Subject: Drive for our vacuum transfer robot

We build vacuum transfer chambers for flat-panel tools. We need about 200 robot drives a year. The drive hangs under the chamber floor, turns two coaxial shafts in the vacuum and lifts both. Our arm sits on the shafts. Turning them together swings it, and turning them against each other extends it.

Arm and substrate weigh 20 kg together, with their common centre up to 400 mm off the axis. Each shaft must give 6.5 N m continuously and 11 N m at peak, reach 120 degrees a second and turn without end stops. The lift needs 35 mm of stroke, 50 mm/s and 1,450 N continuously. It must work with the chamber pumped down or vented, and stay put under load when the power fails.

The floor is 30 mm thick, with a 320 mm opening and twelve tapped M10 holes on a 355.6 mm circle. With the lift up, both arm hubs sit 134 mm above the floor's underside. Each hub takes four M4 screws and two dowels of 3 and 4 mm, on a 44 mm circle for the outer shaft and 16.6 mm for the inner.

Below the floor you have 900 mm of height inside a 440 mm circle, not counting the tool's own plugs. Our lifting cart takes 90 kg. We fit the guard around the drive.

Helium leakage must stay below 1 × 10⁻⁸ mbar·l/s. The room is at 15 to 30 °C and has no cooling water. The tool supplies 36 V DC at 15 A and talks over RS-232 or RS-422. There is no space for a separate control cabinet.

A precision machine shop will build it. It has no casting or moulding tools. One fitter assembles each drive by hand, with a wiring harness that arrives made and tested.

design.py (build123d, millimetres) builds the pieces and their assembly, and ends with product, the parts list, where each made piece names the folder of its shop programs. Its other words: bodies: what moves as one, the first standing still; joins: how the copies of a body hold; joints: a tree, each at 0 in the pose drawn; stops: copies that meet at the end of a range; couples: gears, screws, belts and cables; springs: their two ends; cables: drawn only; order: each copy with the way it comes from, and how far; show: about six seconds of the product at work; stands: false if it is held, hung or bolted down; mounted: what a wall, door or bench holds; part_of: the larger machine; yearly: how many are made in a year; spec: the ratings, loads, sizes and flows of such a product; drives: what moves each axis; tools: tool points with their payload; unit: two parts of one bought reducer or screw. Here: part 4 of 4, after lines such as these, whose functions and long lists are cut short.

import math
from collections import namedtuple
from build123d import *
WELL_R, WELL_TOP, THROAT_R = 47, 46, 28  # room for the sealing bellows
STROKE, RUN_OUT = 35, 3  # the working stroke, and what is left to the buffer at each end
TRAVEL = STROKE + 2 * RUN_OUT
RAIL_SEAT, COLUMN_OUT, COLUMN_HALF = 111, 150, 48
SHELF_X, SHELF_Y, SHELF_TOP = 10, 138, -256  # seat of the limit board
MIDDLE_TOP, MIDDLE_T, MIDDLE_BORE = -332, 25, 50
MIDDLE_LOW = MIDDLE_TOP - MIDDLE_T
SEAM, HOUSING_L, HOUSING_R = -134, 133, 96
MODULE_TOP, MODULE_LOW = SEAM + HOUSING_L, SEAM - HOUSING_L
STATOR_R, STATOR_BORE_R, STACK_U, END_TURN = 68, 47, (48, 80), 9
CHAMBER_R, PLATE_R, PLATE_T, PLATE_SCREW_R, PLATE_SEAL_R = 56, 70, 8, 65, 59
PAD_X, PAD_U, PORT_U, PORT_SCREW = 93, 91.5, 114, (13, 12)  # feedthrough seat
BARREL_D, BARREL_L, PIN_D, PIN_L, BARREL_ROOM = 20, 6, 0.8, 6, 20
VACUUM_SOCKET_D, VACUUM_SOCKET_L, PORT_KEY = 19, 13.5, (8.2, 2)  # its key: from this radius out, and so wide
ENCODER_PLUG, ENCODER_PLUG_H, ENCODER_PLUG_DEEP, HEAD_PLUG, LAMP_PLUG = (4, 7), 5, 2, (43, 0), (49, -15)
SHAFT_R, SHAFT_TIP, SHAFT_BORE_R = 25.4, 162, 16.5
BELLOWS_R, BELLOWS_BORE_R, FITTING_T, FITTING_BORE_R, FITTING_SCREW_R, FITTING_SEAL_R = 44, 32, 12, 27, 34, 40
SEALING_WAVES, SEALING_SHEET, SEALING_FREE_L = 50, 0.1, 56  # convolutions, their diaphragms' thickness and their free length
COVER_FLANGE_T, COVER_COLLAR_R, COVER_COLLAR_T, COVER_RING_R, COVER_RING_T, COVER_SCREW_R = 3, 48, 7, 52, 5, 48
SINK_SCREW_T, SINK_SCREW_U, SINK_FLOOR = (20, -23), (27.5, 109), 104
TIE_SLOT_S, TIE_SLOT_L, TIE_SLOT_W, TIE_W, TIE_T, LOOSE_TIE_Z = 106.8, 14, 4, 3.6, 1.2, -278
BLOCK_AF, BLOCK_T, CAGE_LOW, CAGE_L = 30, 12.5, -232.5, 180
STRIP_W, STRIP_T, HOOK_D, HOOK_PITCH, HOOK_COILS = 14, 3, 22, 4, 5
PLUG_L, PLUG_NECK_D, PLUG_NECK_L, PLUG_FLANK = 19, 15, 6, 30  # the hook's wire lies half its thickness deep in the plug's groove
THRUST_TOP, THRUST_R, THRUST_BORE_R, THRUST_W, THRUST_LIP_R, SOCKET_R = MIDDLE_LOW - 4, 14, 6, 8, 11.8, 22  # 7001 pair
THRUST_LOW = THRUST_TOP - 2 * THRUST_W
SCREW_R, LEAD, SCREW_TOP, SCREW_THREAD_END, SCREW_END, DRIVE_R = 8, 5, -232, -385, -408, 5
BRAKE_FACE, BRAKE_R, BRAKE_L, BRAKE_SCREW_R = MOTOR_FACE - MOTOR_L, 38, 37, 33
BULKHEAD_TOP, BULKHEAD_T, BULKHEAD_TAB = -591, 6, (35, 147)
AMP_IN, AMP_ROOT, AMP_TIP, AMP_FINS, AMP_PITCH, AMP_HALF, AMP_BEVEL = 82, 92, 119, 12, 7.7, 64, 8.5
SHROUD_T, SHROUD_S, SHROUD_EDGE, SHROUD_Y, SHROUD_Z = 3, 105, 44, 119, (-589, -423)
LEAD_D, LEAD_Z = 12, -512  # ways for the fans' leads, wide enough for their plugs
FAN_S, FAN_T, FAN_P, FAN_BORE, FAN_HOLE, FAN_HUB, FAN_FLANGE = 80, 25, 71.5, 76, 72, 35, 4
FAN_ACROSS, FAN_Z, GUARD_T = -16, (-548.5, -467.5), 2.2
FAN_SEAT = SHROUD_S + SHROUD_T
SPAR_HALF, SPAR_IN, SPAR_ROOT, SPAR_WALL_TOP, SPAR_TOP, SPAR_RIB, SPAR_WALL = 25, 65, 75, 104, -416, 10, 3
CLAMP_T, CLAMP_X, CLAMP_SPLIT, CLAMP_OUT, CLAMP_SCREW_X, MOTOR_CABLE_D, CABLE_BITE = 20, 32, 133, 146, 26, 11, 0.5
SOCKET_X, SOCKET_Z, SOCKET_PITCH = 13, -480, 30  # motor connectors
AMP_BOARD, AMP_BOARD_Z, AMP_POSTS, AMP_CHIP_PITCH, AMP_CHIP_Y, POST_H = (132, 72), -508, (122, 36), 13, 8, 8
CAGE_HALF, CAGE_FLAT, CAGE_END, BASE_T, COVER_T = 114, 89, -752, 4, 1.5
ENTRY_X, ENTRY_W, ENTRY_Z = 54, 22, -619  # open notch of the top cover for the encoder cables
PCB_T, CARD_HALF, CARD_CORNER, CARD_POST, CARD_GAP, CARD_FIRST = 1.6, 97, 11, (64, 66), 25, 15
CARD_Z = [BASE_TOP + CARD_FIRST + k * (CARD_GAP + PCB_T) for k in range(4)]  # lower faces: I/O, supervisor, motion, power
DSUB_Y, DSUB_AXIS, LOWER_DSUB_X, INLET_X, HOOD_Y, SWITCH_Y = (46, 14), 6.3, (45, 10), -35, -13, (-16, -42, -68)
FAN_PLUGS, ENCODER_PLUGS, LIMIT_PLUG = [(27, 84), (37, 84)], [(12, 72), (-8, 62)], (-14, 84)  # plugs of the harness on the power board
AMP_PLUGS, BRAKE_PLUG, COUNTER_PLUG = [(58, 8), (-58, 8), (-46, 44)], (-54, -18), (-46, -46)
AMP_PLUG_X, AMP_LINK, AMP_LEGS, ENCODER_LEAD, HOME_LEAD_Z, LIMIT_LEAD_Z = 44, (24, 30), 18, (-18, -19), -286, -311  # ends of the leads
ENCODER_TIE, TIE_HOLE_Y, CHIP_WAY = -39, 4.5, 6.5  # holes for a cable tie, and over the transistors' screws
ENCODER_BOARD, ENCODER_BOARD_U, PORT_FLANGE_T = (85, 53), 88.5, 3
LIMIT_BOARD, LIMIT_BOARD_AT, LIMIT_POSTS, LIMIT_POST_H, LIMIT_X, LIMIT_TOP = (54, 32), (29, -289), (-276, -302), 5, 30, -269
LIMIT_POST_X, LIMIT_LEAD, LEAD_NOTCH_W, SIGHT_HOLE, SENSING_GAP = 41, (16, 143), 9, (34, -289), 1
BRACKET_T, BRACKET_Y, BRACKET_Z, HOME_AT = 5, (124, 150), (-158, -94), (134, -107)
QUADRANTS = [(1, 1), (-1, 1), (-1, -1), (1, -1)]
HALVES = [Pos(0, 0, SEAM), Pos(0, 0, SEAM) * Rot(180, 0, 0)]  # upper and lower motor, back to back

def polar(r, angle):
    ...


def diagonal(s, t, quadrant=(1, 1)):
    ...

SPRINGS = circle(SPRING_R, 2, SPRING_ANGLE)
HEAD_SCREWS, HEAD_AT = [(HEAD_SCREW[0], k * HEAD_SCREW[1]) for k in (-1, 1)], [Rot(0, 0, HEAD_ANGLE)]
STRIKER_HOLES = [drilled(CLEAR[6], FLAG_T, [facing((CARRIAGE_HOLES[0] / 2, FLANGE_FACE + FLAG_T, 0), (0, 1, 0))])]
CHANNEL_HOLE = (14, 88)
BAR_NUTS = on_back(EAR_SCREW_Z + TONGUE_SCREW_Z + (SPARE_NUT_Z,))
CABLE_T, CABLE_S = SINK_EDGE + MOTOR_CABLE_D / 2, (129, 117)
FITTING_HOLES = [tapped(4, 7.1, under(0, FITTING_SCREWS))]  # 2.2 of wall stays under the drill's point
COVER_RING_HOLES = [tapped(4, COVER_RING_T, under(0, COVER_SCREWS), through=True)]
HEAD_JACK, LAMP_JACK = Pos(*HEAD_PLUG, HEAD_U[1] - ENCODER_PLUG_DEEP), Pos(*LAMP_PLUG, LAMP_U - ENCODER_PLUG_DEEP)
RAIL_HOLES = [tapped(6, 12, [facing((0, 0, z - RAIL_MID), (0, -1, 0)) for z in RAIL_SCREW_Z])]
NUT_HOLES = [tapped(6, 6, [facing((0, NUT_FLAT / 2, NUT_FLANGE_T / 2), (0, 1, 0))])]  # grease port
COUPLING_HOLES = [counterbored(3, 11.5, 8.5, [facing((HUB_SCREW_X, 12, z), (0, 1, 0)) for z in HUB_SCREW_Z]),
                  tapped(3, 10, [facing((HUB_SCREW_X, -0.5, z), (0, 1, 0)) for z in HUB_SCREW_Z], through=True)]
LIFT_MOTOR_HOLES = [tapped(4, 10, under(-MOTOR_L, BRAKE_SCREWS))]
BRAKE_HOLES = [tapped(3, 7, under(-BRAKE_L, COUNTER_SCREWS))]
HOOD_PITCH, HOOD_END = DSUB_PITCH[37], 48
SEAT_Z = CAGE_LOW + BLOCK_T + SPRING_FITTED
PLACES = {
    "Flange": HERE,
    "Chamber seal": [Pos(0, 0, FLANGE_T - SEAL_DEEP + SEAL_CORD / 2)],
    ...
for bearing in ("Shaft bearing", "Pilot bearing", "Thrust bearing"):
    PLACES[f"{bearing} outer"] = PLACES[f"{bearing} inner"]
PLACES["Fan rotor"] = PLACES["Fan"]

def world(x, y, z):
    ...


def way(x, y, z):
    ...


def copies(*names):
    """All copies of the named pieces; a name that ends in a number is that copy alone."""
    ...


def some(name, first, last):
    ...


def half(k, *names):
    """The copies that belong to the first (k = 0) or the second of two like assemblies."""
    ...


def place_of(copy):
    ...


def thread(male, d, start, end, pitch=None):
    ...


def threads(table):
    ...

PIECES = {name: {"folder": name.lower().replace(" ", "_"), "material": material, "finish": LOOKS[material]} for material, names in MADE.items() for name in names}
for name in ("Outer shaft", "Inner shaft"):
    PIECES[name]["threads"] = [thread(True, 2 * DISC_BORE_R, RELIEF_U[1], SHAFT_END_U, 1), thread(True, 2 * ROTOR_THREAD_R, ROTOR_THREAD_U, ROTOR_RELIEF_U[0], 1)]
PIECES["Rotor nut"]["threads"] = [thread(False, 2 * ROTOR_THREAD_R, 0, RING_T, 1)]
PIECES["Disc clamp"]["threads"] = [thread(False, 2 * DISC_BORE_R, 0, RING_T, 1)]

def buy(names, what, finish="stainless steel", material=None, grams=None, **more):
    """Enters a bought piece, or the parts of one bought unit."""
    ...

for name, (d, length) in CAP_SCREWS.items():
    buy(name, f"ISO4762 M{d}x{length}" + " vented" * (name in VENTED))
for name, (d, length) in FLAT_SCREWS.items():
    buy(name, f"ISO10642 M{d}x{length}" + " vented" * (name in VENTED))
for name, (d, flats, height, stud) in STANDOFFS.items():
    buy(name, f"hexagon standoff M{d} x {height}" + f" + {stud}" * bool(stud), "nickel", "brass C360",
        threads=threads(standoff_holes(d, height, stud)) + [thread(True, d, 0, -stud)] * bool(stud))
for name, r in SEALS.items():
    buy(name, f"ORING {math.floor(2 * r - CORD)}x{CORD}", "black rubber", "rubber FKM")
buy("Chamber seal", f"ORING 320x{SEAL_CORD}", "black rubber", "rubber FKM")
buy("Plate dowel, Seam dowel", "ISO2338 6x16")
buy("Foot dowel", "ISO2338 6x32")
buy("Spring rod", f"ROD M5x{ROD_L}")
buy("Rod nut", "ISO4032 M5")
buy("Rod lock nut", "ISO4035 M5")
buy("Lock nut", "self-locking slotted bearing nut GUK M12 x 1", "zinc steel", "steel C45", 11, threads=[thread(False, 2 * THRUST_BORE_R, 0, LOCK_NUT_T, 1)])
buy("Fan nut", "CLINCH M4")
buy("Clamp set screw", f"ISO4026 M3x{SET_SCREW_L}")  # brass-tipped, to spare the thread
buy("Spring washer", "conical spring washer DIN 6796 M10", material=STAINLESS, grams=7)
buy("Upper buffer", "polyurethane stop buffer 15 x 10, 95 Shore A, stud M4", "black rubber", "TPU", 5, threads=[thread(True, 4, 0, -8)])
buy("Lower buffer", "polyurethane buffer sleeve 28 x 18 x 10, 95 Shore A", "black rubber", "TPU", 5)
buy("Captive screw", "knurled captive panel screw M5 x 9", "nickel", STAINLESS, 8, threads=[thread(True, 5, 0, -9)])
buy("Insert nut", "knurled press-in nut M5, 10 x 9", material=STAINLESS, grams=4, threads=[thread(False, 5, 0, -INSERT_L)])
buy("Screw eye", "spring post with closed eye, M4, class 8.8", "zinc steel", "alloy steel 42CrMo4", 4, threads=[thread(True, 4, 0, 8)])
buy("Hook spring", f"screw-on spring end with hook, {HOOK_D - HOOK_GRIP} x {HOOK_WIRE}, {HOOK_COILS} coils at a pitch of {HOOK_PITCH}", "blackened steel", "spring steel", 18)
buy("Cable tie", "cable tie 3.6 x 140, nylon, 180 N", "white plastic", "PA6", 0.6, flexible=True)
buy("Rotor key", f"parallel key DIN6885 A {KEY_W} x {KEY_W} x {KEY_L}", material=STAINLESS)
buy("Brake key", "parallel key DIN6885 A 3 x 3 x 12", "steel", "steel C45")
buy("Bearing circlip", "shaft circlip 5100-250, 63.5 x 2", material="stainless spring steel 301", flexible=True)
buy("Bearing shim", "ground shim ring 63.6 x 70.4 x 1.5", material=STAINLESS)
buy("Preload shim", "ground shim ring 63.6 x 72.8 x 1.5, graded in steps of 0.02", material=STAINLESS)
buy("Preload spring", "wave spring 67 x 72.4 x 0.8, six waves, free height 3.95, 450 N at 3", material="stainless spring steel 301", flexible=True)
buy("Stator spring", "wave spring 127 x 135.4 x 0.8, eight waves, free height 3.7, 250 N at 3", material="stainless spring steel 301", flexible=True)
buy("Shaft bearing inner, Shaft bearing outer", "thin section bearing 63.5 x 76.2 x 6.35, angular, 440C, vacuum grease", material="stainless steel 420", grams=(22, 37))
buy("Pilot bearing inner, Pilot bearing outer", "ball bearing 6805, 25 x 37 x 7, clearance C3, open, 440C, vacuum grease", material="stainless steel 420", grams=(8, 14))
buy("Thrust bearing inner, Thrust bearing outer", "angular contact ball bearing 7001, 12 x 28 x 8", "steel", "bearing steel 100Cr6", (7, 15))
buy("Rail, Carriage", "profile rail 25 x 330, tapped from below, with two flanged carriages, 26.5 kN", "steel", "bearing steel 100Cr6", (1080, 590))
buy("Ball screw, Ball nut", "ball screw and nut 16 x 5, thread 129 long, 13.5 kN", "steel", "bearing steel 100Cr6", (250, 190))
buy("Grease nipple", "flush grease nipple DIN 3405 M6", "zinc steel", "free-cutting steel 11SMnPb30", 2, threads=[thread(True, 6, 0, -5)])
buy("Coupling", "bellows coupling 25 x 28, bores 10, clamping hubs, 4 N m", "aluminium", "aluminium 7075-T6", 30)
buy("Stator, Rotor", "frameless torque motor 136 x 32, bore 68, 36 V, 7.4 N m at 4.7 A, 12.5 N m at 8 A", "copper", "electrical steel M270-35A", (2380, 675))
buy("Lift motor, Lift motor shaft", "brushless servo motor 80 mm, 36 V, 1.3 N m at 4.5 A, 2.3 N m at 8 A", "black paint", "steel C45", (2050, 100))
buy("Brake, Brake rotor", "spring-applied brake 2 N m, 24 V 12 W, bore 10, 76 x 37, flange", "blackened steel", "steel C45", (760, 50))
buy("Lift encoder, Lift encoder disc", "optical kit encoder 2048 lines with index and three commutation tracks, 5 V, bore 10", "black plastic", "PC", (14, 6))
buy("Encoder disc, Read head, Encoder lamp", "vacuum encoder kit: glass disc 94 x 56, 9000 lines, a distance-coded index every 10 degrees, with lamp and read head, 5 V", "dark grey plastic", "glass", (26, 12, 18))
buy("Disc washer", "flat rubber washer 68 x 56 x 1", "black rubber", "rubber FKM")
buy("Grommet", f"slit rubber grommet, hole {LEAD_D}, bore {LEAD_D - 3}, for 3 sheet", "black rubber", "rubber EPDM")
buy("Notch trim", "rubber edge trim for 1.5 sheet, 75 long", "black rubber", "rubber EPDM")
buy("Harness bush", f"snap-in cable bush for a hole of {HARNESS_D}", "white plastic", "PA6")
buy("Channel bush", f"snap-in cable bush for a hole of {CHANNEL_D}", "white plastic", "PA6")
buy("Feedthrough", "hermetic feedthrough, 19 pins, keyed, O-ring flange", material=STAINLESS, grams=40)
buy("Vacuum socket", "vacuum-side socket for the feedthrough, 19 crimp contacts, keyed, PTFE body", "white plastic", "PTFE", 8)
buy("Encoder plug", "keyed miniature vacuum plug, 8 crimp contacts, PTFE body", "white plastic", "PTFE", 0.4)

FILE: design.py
buy("Sealing bellows, Bellows fitting",
    f"edge-welded vacuum bellows 76 x 56, {SEALING_WAVES} convolutions of {SEALING_SHEET} AM350, {SEALING_FREE_L} free, {TRAVEL} stroke, with end fittings", material="stainless steel 316", grams=(165, 350))
buy("Lower bellows, Bellows flange, Bellows ring", f"edge-welded cover bellows 88 x 64, {TRAVEL} stroke, with flange and ring", material="stainless steel 316", grams=(140, 420, 205))
buy("Home sensor", "inductive proximity switch M8, flush, senses 2 mm, 24 V, PNP", "nickel", "brass C360", 12, threads=[thread(True, 8, 0, -10)])
buy("Limit sensor", "inductive proximity switch 8 mm, flush, senses 2 mm, 24 V, PNP, solder pins", "black plastic", "PBT-GF30", 3)
buy("Fan, Fan rotor", "axial fan 80 x 80 x 25, 24 V 2 W, 64 m3/h", "black plastic", "PBT-GF30", (45, 40))
buy("Fan guard", "wire fan guard 80 mm", "chrome", "mild steel S235", 14)
buy("Motor connector", "angled circular motor connector with flanged socket, 3 + PE, 16 A", "black plastic", "PA6-GF30", 22)
buy("Power transistor", "power MOSFET IRF540N, TO-220, 100 V 33 A, with insulating pad and bush", "black plastic", "copper", 2)
buy("Regulator", "voltage regulator 78xx, TO-220, 1.5 A", "black plastic", "copper", 2)
buy("Serial connector", "D-sub socket DE-9, angled, 5 A", "nickel", "PBT-GF30", 9)
buy("Serial plug", "D-sub plug DE-9, angled, 5 A", "nickel", "PBT-GF30", 9)
buy("Supply inlet", "D-sub plug DA-15, angled, 7.5 A a pin", "nickel", "PBT-GF30", 12)
buy("Drive connector", "D-sub socket DC-37, angled, 5 A", "nickel", "PBT-GF30", 22)
buy("Hooded plug", "D-sub plug DC-37 with hood and jack screws", "#d8d6cc plastic", "ABS", 45)
buy("Stack header", "DIN 41612 connector, 96 pins, male, 2 A a pin", "#d8d6cc plastic", "PBT-GF30", 14)
buy("Stack socket", "DIN 41612 connector, 96 pins, female, long tails, 2 A a pin", "#d8d6cc plastic", "PBT-GF30", 18)
buy("Slide switch", "slide switch, angled, 30 V 0.3 A", "#1f62c4 plastic", "PBT-GF30", 3)
buy("Edge guard", "rubber edge trim for 1.6 sheet, 58 long", "black rubber", "rubber EPDM", 4)
PIECES["Flange bolt"]["hosted"] = True  # two of the twelve that go into the chamber floor
PIECES["Rotor"]["finish"] = PIECES["Lift motor shaft"]["finish"] = "steel"
PIECES["Encoder disc"]["finish"] = "clear"
PIECES["Lower bellows"]["finish"] = "blackened steel"
PIECES["Ball screw"]["threads"] = [thread(True, 2 * THRUST_BORE_R, THRUST_LOW + 2, SCREW_THREAD_END, 1)]
for name, table in {"Bellows fitting": FITTING_HOLES, "Bellows ring": COVER_RING_HOLES, "Rail": RAIL_HOLES, "Lift motor": LIFT_MOTOR_HOLES, "Brake": BRAKE_HOLES,
                    "Coupling": COUPLING_HOLES[1:], "Ball nut": NUT_HOLES}.items():
    PIECES[name]["threads"] = threads(table)

ON_SHAFT = ("Rotor", "Rotor key", "Rotor nut", "Shaft bearing inner", "Preload sleeve", "Preload spring", "Preload shim", "Bearing shim", "Bearing circlip",
            "Encoder disc", "Disc washer", "Disc clamp", "Clamp set screw")
BODIES = {
    "frame": ["Flange-1"],
    "lift": copies("Motor housing", "Stator", "Stator clamp", "Stator spring", "Isolation wall", "Wall seal", "Adapter", "Adapter seal", "Seam seal", "Seam dowel", "Tie screw",
                   "Bearing seat", "Seat screw", "Shaft bearing outer", "Encoder lamp", "Read head", "Read head screw", "Feedthrough", "Feedthrough seal", "Encoder standoff", "Encoder board",
                   "Bearing retainer", "Vacuum socket", "Encoder plug", "Rod lock nut", "Encoder board screw", "Top plate", "Isolation cup", "Plate seal", "Top plate screw", "Cup screw", "Bellows flange", "Motor sink", "Relieved sink",
                   "Sink screw", "Cable tie", "Carriage", "Carriage screw", "Home flag", "Limit striker", "Spring seat", "Spring rod", "Rod nut",
                   "Spring arm", "Arm screw", "Ball nut", "Grease nipple", "Ball nut screw", "Lower bellows", "Bellows flange screw") + half(0, "Bellows fitting", "Fitting seal", "Fitting screw"),
    "outer shaft": copies("Outer shaft", "Pilot bearing outer") + half(0, *ON_SHAFT),
    "inner shaft": copies("Inner shaft", "Pilot bearing inner") + half(1, *ON_SHAFT),
    "lift screw": copies("Ball screw", "Thrust bearing inner", "Lock nut", "Coupling", "Coupling screw", "Lift motor shaft", "Brake key", "Brake rotor", "Lift encoder disc"),
}


def joined(parts, hosts, how):
    """Joins copies to their hosts, an equal share to each in turn."""
    parts, hosts = copies(*parts), copies(*hosts)
    return [[part, hosts[k * len(hosts) // len(parts)], how] for k, part in enumerate(parts)]


CARD_NAMES = ["IO board", "Supervisor board", "Motion board", "Power board"]
JOINS = [
    *joined(["Stator"], ["Motor housing"], "glue"),
    *joined(["Pilot bearing outer"], ["Outer shaft"], "press"),
    *joined(["Shaft bearing outer"], ["Adapter-1", "Bearing seat-1", "Adapter-2", "Bearing seat-2"], "press"),
    *joined(["Chamber seal"], ["Flange"], "press"),  # stretched 1 % onto its groove's inner wall until the chamber floor squeezes it
    *joined(["Buffer seat", "Lower buffer"], ["Bearing bridge", "Buffer seat"], "glue"),
    *joined(["Foot dowel", "Plate dowel"], ["Upper column"], "press"),
    *joined(["Seam dowel"], ["Motor housing-1"], "press"),
    *joined(["Harness bush", "Channel bush"], ["Bulkhead"], "snap"),
    *joined(["Fan nut"], ["Fan shroud"], "press"),
    *joined(["Insert nut"], ["Cage bar", "Mirrored bar"], "press"),
    *joined(["Hook spring"], ["Screw eye"], "linked"),
    *joined(["Hook spring"], ["Hook block"], "press"),  # the coils are screwed into the plug's groove, which opens them by HOOK_GRIP
    *joined(["Vacuum socket"], ["Feedthrough"], "press"),  # plugged on
    *joined(["Encoder plug"], ["Read head-1", "Encoder lamp-1", "Read head-2", "Encoder lamp-2"], "press"),  # plugged in
    *joined(["Ball screw", "Lift motor shaft"], ["Coupling"], "clamp"),
    *joined(["Lift encoder disc"], ["Lift motor shaft"], "press"),  # the kit's hub has a set screw of its own
    *joined(["Cable tie"], ["Motor sink-2"], "tie"),
    *joined(["Limit sensor"], ["Limit board"], "solder"),
    *joined(["Feedthrough"], ["Encoder board"], "solder"),
    *joined(["Power transistor"], ["Amplifier board"], "solder"),
    *joined(["Stack header"], CARD_NAMES[:3], "solder"),
    *joined(["Stack socket"], CARD_NAMES[1:], "solder"),
    *joined(["Serial connector"], ["IO board"] * 3 + ["Supervisor board"], "solder"),
    *joined(["Serial plug"], ["IO board", "Supervisor board"], "solder"),
    *joined(["Supply inlet"], ["IO board"], "solder"),
    *joined(["Slide switch"], ["Supervisor board"], "solder"),
    *joined(["Drive connector"], ["Motion board"], "solder"),
    *joined(["Hooded plug"], ["Drive connector"], "press"),  # plugged in, and held by its own two jack screws
    *joined(["Edge guard", "Notch trim"], ["Power board", "Top cover"], "clamp"),
]

UP, DOWN = (0, 0, 1), (0, 0, -1)


def put(names, start=None, travel=None, **more):
    step = {"put": [c for name in names for c in ([name] if name.startswith("@") else copies(name))], **more}
    return [{**step, "from": way(*start), "travel": travel} if start else step]


def along_own(names, travel=60, axis=UP):
    """Steps for copies that come in along their own axis, one step for each direction."""
    ways = {}
    for copy in copies(*names):
        at = place_of(copy)
        ways.setdefault(tuple(round(v, 4) + 0 for v in (at * Pos(*axis)).position - at.position), []).append(copy)
    return [step for start, same in ways.items() for step in put(same, start, travel)]


def group(name, *steps):
    return [{"group": name, "steps": [step for run in steps for step in run]}]


def motor_order(k):
    """One motor, complete with its two bearings and their preload."""
    own = lambda *names: half(k, *names)
    out, seam = (UP, DOWN) if k == 0 else (DOWN, UP)
    name = ("outer", "inner")[k]
    bearing = lambda n: [f"Shaft bearing inner-{2 * k + n}", f"Shaft bearing outer-{2 * k + n}"]
    retain = lambda n, start, travel: put(own(("Preload shim", "Bearing shim")[n - 1]), start, travel) + put([f"Bearing circlip-{2 * k + n}"], start, travel)
    return [
        *group(f"{name} rotor", put([f"{name.title()} shaft"]), put(["Pilot bearing inner", "Pilot bearing outer"], UP, 20) * (1 - k), along_own(own("Rotor key"), 20),
               put(own("Rotor"), seam, 380), put(own("Rotor nut"), seam, 380)),
        *group(f"{name} adapter", put(own("Adapter")), put(bearing(1), seam, 30), put(own("Adapter seal"), out, 30)),
        *group(f"{name} seat", put(own("Bearing seat")), put(bearing(2), out, 20)),
        *group(f"{name} motor", put(own("Motor housing")), put(own("Wall seal"), seam, 110), put(own("Stator"), seam, 100), put(own("Stator clamp"), seam, 60),
               put(own("Stator spring"), seam, 20), put(own("Isolation wall"), seam, 110), put([f"@{name} seat"], out, 40), put(own("Bearing retainer"), out, 40),
               along_own(own("Seat screw"), 50), put([f"@{name} rotor"], seam, 320), retain(2, out, 220), put([f"@{name} adapter"], seam, 340),
               put(own("Preload sleeve"), seam, 340), put(own("Preload spring"), seam, 340), retain(1, seam, 340)),
    ]


def encoder_order(k):
    out = (UP, DOWN)[k]
    lay = lambda *names: [step for name in names for step in put(half(k, name), out, 220)]
    return [  # the socket goes on at the bench; its leads pass the port, and are plugged in from the open end of the housing
        *lay("Encoder lamp", "Encoder disc", "Disc washer", "Disc clamp"), *along_own(half(k, "Clamp set screw"), 10), *lay("Read head", "Read head screw"),
        *group(f"feedthrough {k + 1}", put(half(k, "Feedthrough")), along_own(half(k, "Vacuum socket"), 10, DOWN), along_own(half(k, "Feedthrough seal"), 25, DOWN)),
        *put([f"@feedthrough {k + 1}"], (1, 0, 0), 40), *lay("Encoder plug"),
    ]


def spring_order(k):
    own = lambda *names: half(k, *names)
    return group(f"spring rod {k + 1}", put(own("Spring seat")), put(own("Spring rod"), DOWN, 20)) + group(
        f"counterbalance {k + 1}", put(own("Spring block")), put(own("Spring"), UP, 20), put([f"@spring rod {k + 1}"], UP, 240), put(own("Hook block"), UP, 20),
        along_own(own("Cage strip"), 20), along_own(own("Strip screw"), 20), put(own("Hook spring"), UP, PLUG_L + 1, lead=HOOK_PITCH, at=world(*SPRINGS[k], CAGE_LOW + CAGE_L)),
        put([f"Rod nut-{2 * k + 1}"], DOWN, 30))


def amplifier_order(k):
    third = lambda name: copies(name)[k * len(PLACES[name]) // 3:(k + 1) * len(PLACES[name]) // 3]
    return [step for name in ("Power transistor", "Power transistor screw", "Amplifier standoff", "Amplifier board", "Amplifier board screw") for step in along_own(third(name), 30)]


def card_order(k, *parts):
    """A card with the connectors that are soldered to it."""
    links = put([f"Stack header-{k + 1}"], UP, 20) * (k < 3) + put([f"Stack socket-{k}"], DOWN, 20) * (k > 0)
    return group(CARD_NAMES[k], put([CARD_NAMES[k]]), links, *parts)


def card_posts(k):
    return put([f"@{CARD_NAMES[k]}"], UP, 40) + put(some("Card standoff", 4 * k + 1, 4 * k + 4) if k < 3 else ["Card screw"], UP, 70)


SIDES = [(0, 1, 0), (0, -1, 0)]
HOOK_LIFT, HOOK_ASIDE = 3.5, 60
STRIKER_SCREW = min(copies("Carriage screw"), key=lambda screw: (place_of(screw).position - (PLACES["Limit striker"][0] * STRIKER_HOLES[0].at[0]).position).length)
ORDER = [
    *motor_order(0), *motor_order(1),
    *group("top plate", put(["Sealing bellows", "Bellows fitting"]), put(["Fitting seal-1"], DOWN, 10), put(["Top plate"], DOWN, 10), along_own(half(0, "Fitting screw"), 30),
           put(["Plate seal-1"], DOWN, 10)),
    *group("cup", put(["Isolation cup"]), put(["Plate seal-2"], UP, 90)),
    *put(["@outer motor"]), *put(["Seam dowel"], DOWN, 20), *put(["Seam seal"], DOWN, 20), *put(["@inner motor"], DOWN, 320), *along_own(["Tie screw"], 190),
    *encoder_order(0), *encoder_order(1),
    *[step for name in ("Encoder standoff", "Encoder board", "Encoder board screw") for step in along_own([name], 40)],
    *put(["@top plate"], UP, 200), *along_own(["Top plate screw"], 200), *put(["@cup"], DOWN, 100), *along_own(["Cup screw"], 40),
    *put(["Ball nut", "Ball screw"], DOWN, 70), *along_own(["Ball nut screw"], 170), *along_own(["Grease nipple"], 90),
    *put(["Bellows flange", "Lower bellows", "Bellows ring"], DOWN, 160), *along_own(["Bellows flange screw"], 170),
    *along_own(["Motor sink", "Relieved sink"], 60, (1, 0, 0)), *along_own(["Sink screw"]),
    *[step for k in (0, 1) for step in put(half(k, "Rail", "Carriage"), SIDES[k], 80)], *put(["Home flag"], SIDES[0], 60),
    *along_own([screw for screw in copies("Carriage screw") if screw != STRIKER_SCREW], 70), *put(["Limit striker"], SIDES[0], 60), *along_own([STRIKER_SCREW], 70),
    *[step for k, name in enumerate(("Upper column", "Lower column")) for step in
      group(name, put([name]), (put(["Foot dowel"], UP, 20) + put(["Plate dowel"], DOWN, 20)) * (1 - k), put(half(k, "Column foot"), UP, 30),
            along_own(half(k, "Column top screw"), 40)) + put([f"@{name}"], SIDES[k], 60)],
    *along_own(["Rail screw"]), *put(["Fitting seal-2"], UP, 140),
    *group("flange", put(["Flange"]), put(["Upper buffer", "Screw eye"], DOWN, 30), put(["Chamber seal"], UP, 40)),
    *put(["@flange"], UP, 200), *along_own(["Foot screw"], 420), *along_own(half(1, "Fitting screw"), 140),
    *spring_order(0), *spring_order(1),
    *[step for k, side in enumerate((1, -1)) for step in put([f"@counterbalance {k + 1}"], path=[way(0, 0, HOOK_LIFT), way(side * HOOK_ASIDE, 0, 0)])],
    *put(["Spring arm"], DOWN, 150), *along_own(["Arm screw"], 160), *put(["Rod nut-2", "Rod nut-4"], DOWN, 150), *put(["Rod lock nut"], DOWN, 150),
    *[step for k in (0, 1) for step in group(f"amplifier {k + 1}", put(half(k, "Amplifier sink")), amplifier_order(k), along_own(["Earth screw-1", "Earth screw-2"][k:k + 1], 20))],
    *group("middle plate", put(["Middle plate"]), put(["@amplifier 1"], DOWN, 10), put(["@amplifier 2"], DOWN, 10), along_own(["Amplifier sink screw"])),
    *put(["@middle plate"], DOWN, 130), *along_own(["Column end screw", "Bellows ring screw"], 300),
    *group("bridge", put(["Bearing bridge"]), put(["Buffer seat"], UP, 10), put(["Lower buffer"], UP, 10)), *put(["@bridge"], DOWN, 280),
    *[step for k in (1, 2) for step in put([f"Thrust bearing inner-{k}", f"Thrust bearing outer-{k}"], DOWN, 260)], *put(["Lock nut"], DOWN, 240),
    *put(["Motor mount"], DOWN, 240), *along_own(["Mount screw"], 240),
    *along_own(["Bridge screw"], 260),  # tightened last, with the lift at the bottom, when the bearings have centred the bridge on the ball screw
    *group("coupling", put(["Coupling"]), along_own(["Coupling screw"], 20)), *put(["@coupling"], DOWN, 220),
    *put(["Lift motor", "Lift motor shaft"], DOWN, 200), *along_own(["Lift motor screw"], 200), *along_own(["Brake key"], 160),
    *put(["Brake", "Brake rotor"], DOWN, 80), *along_own(["Brake screw"], 80), *put(["Lift encoder", "Lift encoder disc"], DOWN, 40), *along_own(["Lift encoder screw"], 40),
    *[step for k, bar in enumerate(copies("Cage bar", "Mirrored bar"))
      for step in group(f"bar {k + 1}", put([bar]), along_own(some("Insert nut", len(BAR_NUTS) * k + 1, len(BAR_NUTS) * (k + 1)), 20))],
    *group("lift amplifier", put(["Spar-1"]), amplifier_order(2)),
    *group("bulkhead", put(["Bulkhead"]), along_own(["Harness bush", "Channel bush"], 12), put(["@lift amplifier"], UP, 10), put(["Spar-2"], UP, 10), along_own(["Spar screw"], 30), put(["Spar cap", "Cable clamp"], UP, 10),
           along_own(["Spar cap screw"], 40), *[put([f"@bar {k + 1}"], DOWN, 10) for k in range(4)], along_own(["Bar screw"], 220)),
    *put(["@bulkhead"], DOWN, 220), *along_own(["Bulkhead screw"], 190),
    *[step for k in (0, 1) for step in group(f"shroud {k + 1}", put(half(k, "Fan shroud")), along_own(half(k, "Fan nut"), 10)) + put([f"@shroud {k + 1}"], SIDES[k], 110)],
    *along_own(["Shroud screw", "Grommet"]),
    *along_own(["Fan", "Fan rotor"]), *along_own(["Fan guard"], 30), *along_own(["Fan screw"]), *along_own(["Motor connector"], 40), *along_own(["Connector screw"], 40),
    *put(["Clamp cap"], SIDES[1], 30), *along_own(["Clamp screw"], 40), *put(["Cable tie"], in_place="tied"),
    *card_order(0, along_own([*some("Serial connector", 1, 3), "Serial plug-1", "Supply inlet"], 20)),
    *card_order(1, along_own(["Serial connector-4", "Serial plug-2", "Slide switch"], 20)),
    *card_order(2, along_own(["Drive connector"], 20)),
    *[step for k in (1, 2, 3) for step in group(f"regulator {k}", put([f"Regulator sink-{k}"]), along_own([f"Regulator-{k}"], 10), along_own([f"Regulator screw-{k}"], 20))],
    *card_order(3, *[put([f"@regulator {k}"], UP, 10) for k in (1, 2, 3)], along_own(["Regulator sink screw"], 30), put(["Edge guard"], (1, 0, 0), 20)),
    *group("cards", put(["Base plate"]), put(["Base standoff"], UP, 10), along_own(["Base standoff screw"], 20), *[card_posts(k) for k in range(4)]),
    *put(["@cards"], DOWN, 160), *along_own(["Base plate screw"], 30), *put(["Base post"], DOWN, 20), *along_own(["Post screw"], 40), *put(["Hooded plug"], (1, 0, 0), 50),
    *group("top cover", put(["Top cover"]), put(["Notch trim"], UP, 40)), *put(["@top cover"], SIDES[0], 90), *put(["Port cover"], SIDES[1], 90),
    *along_own(["Front panel"], 40), *along_own(["Captive screw", "Top cover screw"], 50),
    *[step for name in ("Sensor bracket", "Bracket screw", "Home sensor", "Limit standoff") for step in along_own([name], 100)],
    *group("limit board", put(["Limit board"]), put(["Limit sensor"], SIDES[1], 10)), *put(["@limit board"], SIDES[0], 110),
    *along_own(["Limit board screw"], 70),  # tightened with the lift TRIP below the upper buffer, where the upper switch's lamp just goes out
    *group("flange bolt 1", put(["Flange bolt-1"]), *[put([f"Spring washer-{k}"], UP, 50) for k in (5, 3, 1)]),
    *group("flange bolt 2", put(["Flange bolt-2"]), *[put([f"Spring washer-{k}"], UP, 50) for k in (6, 4, 2)]),
    *put(["@flange bolt 1"], DOWN, 800), *put(["@flange bolt 2"], DOWN, 800),
]


GREY, OLIVE, BLACK = "#a9aca8 rubber", "#6b6e60 rubber", "black rubber"


def cable(d, finish, lifted, fixed):
    """A cable through points of the drive's frame: first those that ride on the lift, then those on the frame."""
    points = [Vector(*p) for p in lifted + fixed]
    runs = [(b - a).normalized() for a, b in zip(points, points[1:])]
    heads = [(a + b).normalized() for a, b in zip(runs[:1] + runs, runs + runs[-1:])]
    return {"d": d, "finish": finish, "through": [["lift" if k < len(lifted) else "frame", world(*p), way(*head)] for k, (p, head) in enumerate(zip(points, heads))]}


def on_sink(s, z):
    return (*diagonal(s, CABLE_T, (-1, -1)), z)


def loose_tie(a, b, run):
    a, b = Vector(*a), Vector(*b)
    across = Plane(a, x_dir=a - b, z_dir=(a - b).cross(Vector(*run)).cross(a - b))
    turn = [middle + across.x_dir * x + across.y_dir * y for middle, first in ((a, -90), (b, 90)) for x, y in (polar(MOTOR_CABLE_D / 2 + 0.6, first + 45 * k) for k in range(5))]
    return [tuple(p) for p in turn + turn[:1]]


def sleeve(lead, first, last, finish=BLACK):
    """Heat-shrink tubing on a cable, between two of its points."""
    return {"d": lead["d"] + 0.8, "finish": finish, "through": lead["through"][first:last + 1]}


def on_module(k, points):
    """Points (x, y, u) of the upper (k = 0) or the lower motor."""
    return [tuple((HALVES[k] * Pos(*p)).position) for p in points]


def encoder_end(k):
    """From the plug on an encoder board, along the board and under its tie."""
    y = -ENCODER_LEAD[1]
    return on_module(k, [(ENCODER_FACE, y, ENCODER_LEAD_U), (ENCODER_FACE + 4, y, ENCODER_LEAD_U - 10), (ENCODER_FACE + 3.5, y, ENCODER_BOARD_U + ENCODER_TIE)])


def encoder_tie(k):
    w = TIE_HOLE_Y
    turn = [(-2.6, 0), (-2.6, w - 1), (-0.8, w), (3.5, w), (6.6, 2.8), (7.7, 0), (6.6, -2.8), (3.5, -w), (-0.8, -w), (-2.6, 1 - w), (-2.6, 0)]
    return on_module(k, [(ENCODER_FACE + x, y - ENCODER_LEAD[1], ENCODER_BOARD_U + ENCODER_TIE) for x, y in turn])


def vacuum_lead(k, lamp):
    """From the vacuum socket through the port, and round the rim of the disc to the plug of the read head or the lamp."""
    jack = HEAD_AT[0] * (LAMP_JACK if lamp else HEAD_JACK) * Pos(0, -ENCODER_PLUG[1] / 2, ENCODER_PLUG_H - 1.3)
    u = PORT_U + (-1 if lamp else 2.5)
    slack = [(*polar(52.5, 22), u + 1.5)] if lamp else [(*polar(52.5, 22), u + 3.5), (*polar(48.5, 37), jack.position.Z)]
    return on_module(k, [(PAD_X - BARREL_L - VACUUM_SOCKET_L, 0, u), (CHAMBER_R + 8, -2, u), (CHAMBER_R, 0.5, u), (*polar(CHAMBER_R - 3.5, 10), u + 1), *slack, tuple(jack.position)])


def to_clamp(x):
    return [(x, -CLAMP_SPLIT, SPAR_TOP + CLAMP_T), (x, -CLAMP_SPLIT, SPAR_TOP), (x, -CLAMP_SPLIT, SOCKET_Z + 11)]


def mirrored(points, sx=1, sy=1):
    return [(sx * x, sy * y, z) for x, y, z in points]


def fan_lead(k):
    """From a fan's frame through the shroud and down the spar's channel to the power board."""
    aside, x, y = (-1.5, 1.5)[k], *CHANNEL_HOLE
    return [(*diagonal(FAN_SEAT + 8, FAN_ACROSS - FAN_S / 2 + 0.3), LEAD_Z + (-12, 16)[k]), (27, 131, LEAD_Z + 4 * aside), (SOCKET_X + 1, 125, LEAD_Z + aside),
            (SOCKET_X, 112, LEAD_Z + aside), (x + aside, 85, -532), (x + aside, y - 5, BULKHEAD_TOP), (x + aside + 6, y - 6, -620), (*FAN_PLUGS[k], HARNESS_Z)]


def encoder_lead(k):
    """Over the fans and the bulkhead's edge, and through the top cover's notch to the power board."""
    x = ENTRY_X + (4, -4)[k]
    return [(122 - 4 * k, 84 + 9 * k, -427), (108 - 4 * k, 96 + 6 * k, -490), (96 - 5 * k, 108 + 5 * k, -555), (80 - 7 * k, 120 + 3 * k, -592), (x + 6, 120, ENTRY_Z + 9),
            (x, CAGE_HALF - 2, ENTRY_Z), (x - 18 - 6 * k, 92 - 4 * k, ENTRY_Z - 6), (*ENCODER_PLUGS[k], HARNESS_Z)]


HARNESS_Z = CARD_Z[3] + PCB_T
AMP_FACE, LIFT_AMP_FACE, ENCODER_FACE = AMP_IN - POST_H - PCB_T, SPAR_IN - POST_H - PCB_T, PAD_X + PORT_FLANGE_T + POST_H + PCB_T
AMP_SUPPLY_Z, AMP_MOTOR_Z = AMP_BOARD_Z - AMP_PLUG_X - 8, AMP_BOARD_Z + AMP_PLUG_X + 8  # the power plugs lie flat, and their wires leave along the board
AMP_WIRES, LIFT_AMP_WIRES = AMP_FACE - 5, LIFT_AMP_FACE - 5
LINK_IN_Z, LINK_OUT_Z, LINK_SIDE = AMP_BOARD_Z - AMP_LINK[0], AMP_BOARD_Z + AMP_LINK[0], AMP_LINK[1]
ENCODER_LEAD_U, LIMIT_FACE = ENCODER_BOARD_U + ENCODER_LEAD[0], SHELF_Y + LIMIT_POST_H + PCB_T
MOTOR_LEAD_D, LINK_D = 7, 5.5  # 4 x 1 mm2, and 14 x 0.09 mm2
LOOSE_TIE_OUT = 8  # behind their last fixed tie the motor cables swing out, so that they pass the middle plate's edge over the whole stroke
LOOSE = [on_sink(s + LOOSE_TIE_OUT, LOOSE_TIE_Z) for s in CABLE_S]
TIED = [(-75, -108, -364), (-68, -95, -362)]  # where the motor cables pass the middle plate
MOTOR_CABLES = [
    cable(MOTOR_CABLE_D, OLIVE, [(-62, 14, -54), (-84, -1, -55), (-101, -26, -62), (-112, -48, -80), on_sink(CABLE_S[0], -130), on_sink(CABLE_S[0], -200),
                                 on_sink(CABLE_S[0], SEAM - SINK_SCREW_U[1]), LOOSE[0]],
          [(-117, -85, -347), TIED[0], (-42, -128, -367), (-10, -139, -370), *to_clamp(SOCKET_X)]),
    cable(MOTOR_CABLE_D, OLIVE, [(-62, 14, -207), (-84, 0, -205), (-99, -25, -208), (-107, -46, -222), on_sink(CABLE_S[1], -252), LOOSE[1]],
          [(-105, -77, -347), TIED[1], (-38, -116, -366), *to_clamp(-SOCKET_X)]),
]
COMMAND_CABLE = cable(9, "#c9c9c9 rubber", [], [(CARD_HALF + HOOD_END - 2, HOOD_Y, CARD_Z[2] + PCB_T + DSUB_AXIS), (168, -12, -688), (170, 0, -716), (156, 28, -729), (133, 53, -707),
                                                (125, 59, -665), (113, 61, -632), (88, 61, -618), (66, 58, -598), (58, 48, -570), (57, 35, -546), (AMP_FACE, LINK_SIDE, LINK_IN_Z)])
ENCODER_CABLES = [
    cable(7, GREY, [*encoder_end(0), (115, 26, -112), (120, 42, -165), (117, 50, -240)], [(114, 56, -304), (110, 76, -345), *encoder_lead(0)]),
    cable(7, GREY, [*encoder_end(1), (112, -11, -170), (116, 7, -166), (119, 27, -184), (122, 43, -230)], [(127, 63, -307), (106, 84, -345), *encoder_lead(1)]),
]

# Supply: the tool's 36 V DC (15 A) comes in on five pins of the I/O board's DA-15 inlet and rises on 15 pins of each stack connector.
#   Motors: through a soft start (1 A for 32 ms), stop relay K1 and three 10 A fuses of the power board, and a 6 mm lead (3 x 1 mm2) to each amplifier board.
#   A third core of that lead brings 36 V past K1, behind a 1 A fuse, for the amplifiers' own 12 V and 3.3 V.
#   24 V, 2 A, from a fused converter on the power board: fans (8 x 2 W), brake (12 W), relay coil, proximity switches, and the
#   regulators (15 V, and from it 5 V for the encoders and 5 V for their receivers). The other cards make their own 3.3 V, each behind a fuse.
# Stop: the tool's stop button closes a 24 V loop on two inlet pins. Opened, it drops the brake within 30 ms, and the motion board brings all axes
#   to rest under power (0.2 s). After 0.45 s a timer on that board makes the amplifiers short the windings, whatever the processors do;
#   the same timer cuts off the motors at the soft start's transistors, and K1, whose coil runs on from a capacitor, then opens without current.
#   The motion board reads the voltage on both sides of K1, and so proves each cut-off at every stop. The encoders stay powered.
#   Each amplifier holds a READY line of its own high. A fault, a lost supply or a loose plug lets it fall, which drops the brake at once
#   and makes the amplifiers that still have their supply short the windings.
# T1, T2 motors (4.7 A, 8 A peak): a switched bridge of six MOSFETs on the back and on the front amplifier board; 7 mm leads (4 x 1 mm2)
#   to the motor connectors, and 11 mm cables from there.
# Z motor (4.5 A, 8 A peak): the same bridge on the spar's amplifier board; 7 mm lead. A bridge loses 4 W at the rated current and 10 W at the peak.
# Commands of all nine phases: the motion board's converters; grey 9 mm cable from its DC-37 plug, then 5.5 mm from board to board.
# T1, T2 encoders: keyed plugs, PTFE leads and a socket in the vacuum, feedthrough and encoder board; grey 7 mm cables to the power board, and through the stack to the motion board.
# Z encoder with its commutation tracks, and brake: 4 mm leads to the power board, whose Q1 switches the brake. Home and limit switches: limit board, 6 mm cable.
# Fans: a 2.5 mm lead each, with a plug of its own on the power board. Ground meets the frame at one post of the I/O board.
CABLES = [
    *MOTOR_CABLES, sleeve(MOTOR_CABLES[0], 0, 4), sleeve(MOTOR_CABLES[1], 0, 5),
    cable(2.2, "white plastic", loose_tie(*LOOSE, UP), []),
    cable(2.2, "white plastic", [], loose_tie(*TIED, (5, -3, -1))),
    *[cable(MOTOR_LEAD_D, BLACK, [], mirrored([(SOCKET_X, 6 + MOTOR_LEAD_D / 2 - SHROUD_Y - SHROUD_T, SOCKET_Z), (32, -106, SOCKET_Z), (49, -87, -478), (59, -64, -465), (64, -45, -441),
                                              (66, -22, -429), (AMP_WIRES, -5, -438), (AMP_WIRES, 0, AMP_MOTOR_Z)], k)) for k in (1, -1)],
    cable(MOTOR_LEAD_D, BLACK, [], [(30, 23, -500), (41, 36, -482), (47, 46, -458), (41, 50, -440), (23, 51, -432), (6, 51, -440), (0, LIFT_AMP_WIRES, AMP_MOTOR_Z)]),
    *[cable(6, BLACK, [], mirrored([(AMP_WIRES, 0, AMP_SUPPLY_Z), (66, 2, -580), (62, 7, -600), (*AMP_PLUGS[0], HARNESS_Z)], k)) for k in (1, -1)],
    cable(6, BLACK, [], [(0, LIFT_AMP_WIRES, AMP_SUPPLY_Z), (0, 50, -580), (-3, 48, -602), (-22, 46, -622), (*AMP_PLUGS[2], HARNESS_Z)]),
    COMMAND_CABLE, sleeve(COMMAND_CABLE, 0, 2, "#55565a rubber"),
    cable(LINK_D, GREY, [], [(AMP_FACE, LINK_SIDE, LINK_OUT_Z), (54, 30, -497), (28, 41, -515), (-12, 44, -528), (-LINK_SIDE, LIFT_AMP_FACE, LINK_IN_Z)]),
    cable(LINK_D, GREY, [], [(-LINK_SIDE, LIFT_AMP_FACE, LINK_OUT_Z), (-33, 39, -494), (-49, 14, -512), (-56, -20, -527), (-AMP_FACE, -LINK_SIDE, LINK_IN_Z)]),
    *ENCODER_CABLES, *[sleeve(lead, 0, 2) for lead in ENCODER_CABLES], *[sleeve(lead, -5, -3) for lead in ENCODER_CABLES],
    *[cable(1.4, BLACK, encoder_tie(k), []) for k in (0, 1)],
    *[cable(d, "white plastic", vacuum_lead(k, lamp), []) for k in (0, 1) for lamp, d in ((False, 2.2), (True, 1.5))],
    cable(4, BLACK, [], [(-BRAKE_R, 0, -548), (-50, 0, -556), (-60, 3, -580), (-60, 2, -605), (*BRAKE_PLUG, HARNESS_Z)]),
    cable(4, GREY, [], [(-12, -13, -575), (-35, -35, -577), (-57, -54, -587), (-57, -53, -612), (*COUNTER_PLUG, HARNESS_Z)]),
    cable(3, GREY, [], [(-COLUMN_HALF - BRACKET_T - 12, *HOME_AT), (-76, 141, -101), (-74, 162, -84), (-56, 173, -74), (-34, 164, -84), (-16, 153, -115), (10, 152, -200),
                        (LIMIT_X, 151, -255), (LIMIT_X, LIMIT_FACE, HOME_LEAD_Z)]),
    cable(6, GREY, [], [(LIMIT_LEAD[0] + 4, LIMIT_FACE, LIMIT_LEAD_Z), (*LIMIT_LEAD, MIDDLE_TOP), (*LIMIT_LEAD, MIDDLE_LOW + 4), (5, 130, -385), (-10, 117, -412), (-14, 108, -440),
                        (-18, 95, -500), (-14, 91, BULKHEAD_TOP), (-14, 86, -620), (*LIMIT_PLUG, HARNESS_Z)]),
    *[cable(2.5, BLACK, [], mirrored(fan_lead(k), *q)) for q in QUADRANTS for k in (0, 1)],
]

product = {
    "name": "Three-axis vacuum robot drive",
    "yearly": 200,
    "pieces": PIECES,
    "bodies": BODIES,
    "joins": JOINS,
    "joints": [
        {"name": "Z", "type": "slide", "on": "frame", "moves": "lift", "at": world(0, 0, SEAM), "axis": way(*UP), "range": [-TRAVEL, 0]},  # from buffer to buffer
        {"name": "T1", "type": "hinge", "on": "lift", "moves": "outer shaft", "at": world(0, 0, SEAM + sum(STACK_U) / 2), "axis": way(*UP)},
        {"name": "T2", "type": "hinge", "on": "lift", "moves": "inner shaft", "at": world(0, 0, SEAM - sum(STACK_U) / 2), "axis": way(*UP)},
        {"name": "screw", "type": "hinge", "on": "frame", "moves": "lift screw", "at": world(0, 0, THRUST_TOP - THRUST_W), "axis": way(*UP)},
    ],
    "stops": [{"joint": "Z", "at": 0, "between": ["Motor housing-1", "Upper buffer-1"]}, {"joint": "Z", "at": -TRAVEL, "between": ["Ball nut-1", "Lower buffer-1"]}],
    "couples": [{"follows": "screw", "drive": "Z", "ratio": -360 / LEAD, "between": ["Ball screw-1", "Ball nut-1"], "unit": True}],
    "drives": [  # the peaks are what the amplifiers' 8 A give
        {"joint": "Z", "by": ["Lift motor-1", "Lift motor shaft-1"], "rated": 1450, "peak": 2600, "speed": 50, "brake": True},
        {"joint": "T1", "by": ["Stator-1", "Rotor-1"], "rated": 7.4, "peak": 12.5, "speed": 120},
        {"joint": "T2", "by": ["Stator-2", "Rotor-2"], "rated": 7.4, "peak": 12.5, "speed": 120},
    ],
    "tools": [{"on": "Outer shaft-1", "at": world(0, 0, SHAFT_TIP), "payload_kg": 20}],
    "springs": [  # the counterbalance, and the two bellows, which stretch as springs do
        *[{"copy": f"Spring-{k + 1}", "from": ["frame", world(*at, CAGE_LOW + BLOCK_T)], "to": ["lift", world(*at, SEAT_Z)]} for k, at in enumerate(SPRINGS)],
        {"copy": "Sealing bellows-1", "from": ["frame", world(0, 0, WELL_TOP - FITTING_T)], "to": ["lift", world(0, 0, MODULE_TOP + FITTING_T)]},
        {"copy": "Lower bellows-1", "from": ["lift", world(0, 0, MODULE_LOW - COVER_COLLAR_T)], "to": ["frame", world(0, 0, MIDDLE_TOP + COVER_RING_T)]},
    ],
    "cables": CABLES,
    "order": ORDER,
    "show": [
        {"move": {"Z": -RUN_OUT - STROKE, "T1": 90, "T2": 90}, "seconds": 1.2},
        {"move": {"T1": 150, "T2": 30}, "seconds": 0.9},
        {"move": {"Z": -RUN_OUT}, "seconds": 1.2},
        {"move": {"T1": 90, "T2": 90}, "seconds": 0.9},
        {"move": {"T1": -90, "T2": -90}, "seconds": 2.4},
    ],
    "spec": {
        "grams": 71000,
        "volts": 36,
        "loads": [{"joint": "Z", "newtons": 1450}, {"joint": "T1", "newton_metres": 11}, {"joint": "T2", "newton_metres": 11}],
        "flows": [{"of": "air", "bar": 0, "in": world(*diagonal(SHROUD_S - 2, FAN_ACROSS), FAN_Z[0]), "out": world(*diagonal(SHROUD_S - 20, 0), SHROUD_Z[1] - 5), "bore": 15}],
    },
    "stands": False,  # at work it hangs from the chamber floor with its shafts upright, inside a can that guards the lift
    "mounted": copies("Flange", "Flange bolt"),
    "part_of": "vacuum transfer chamber",
}
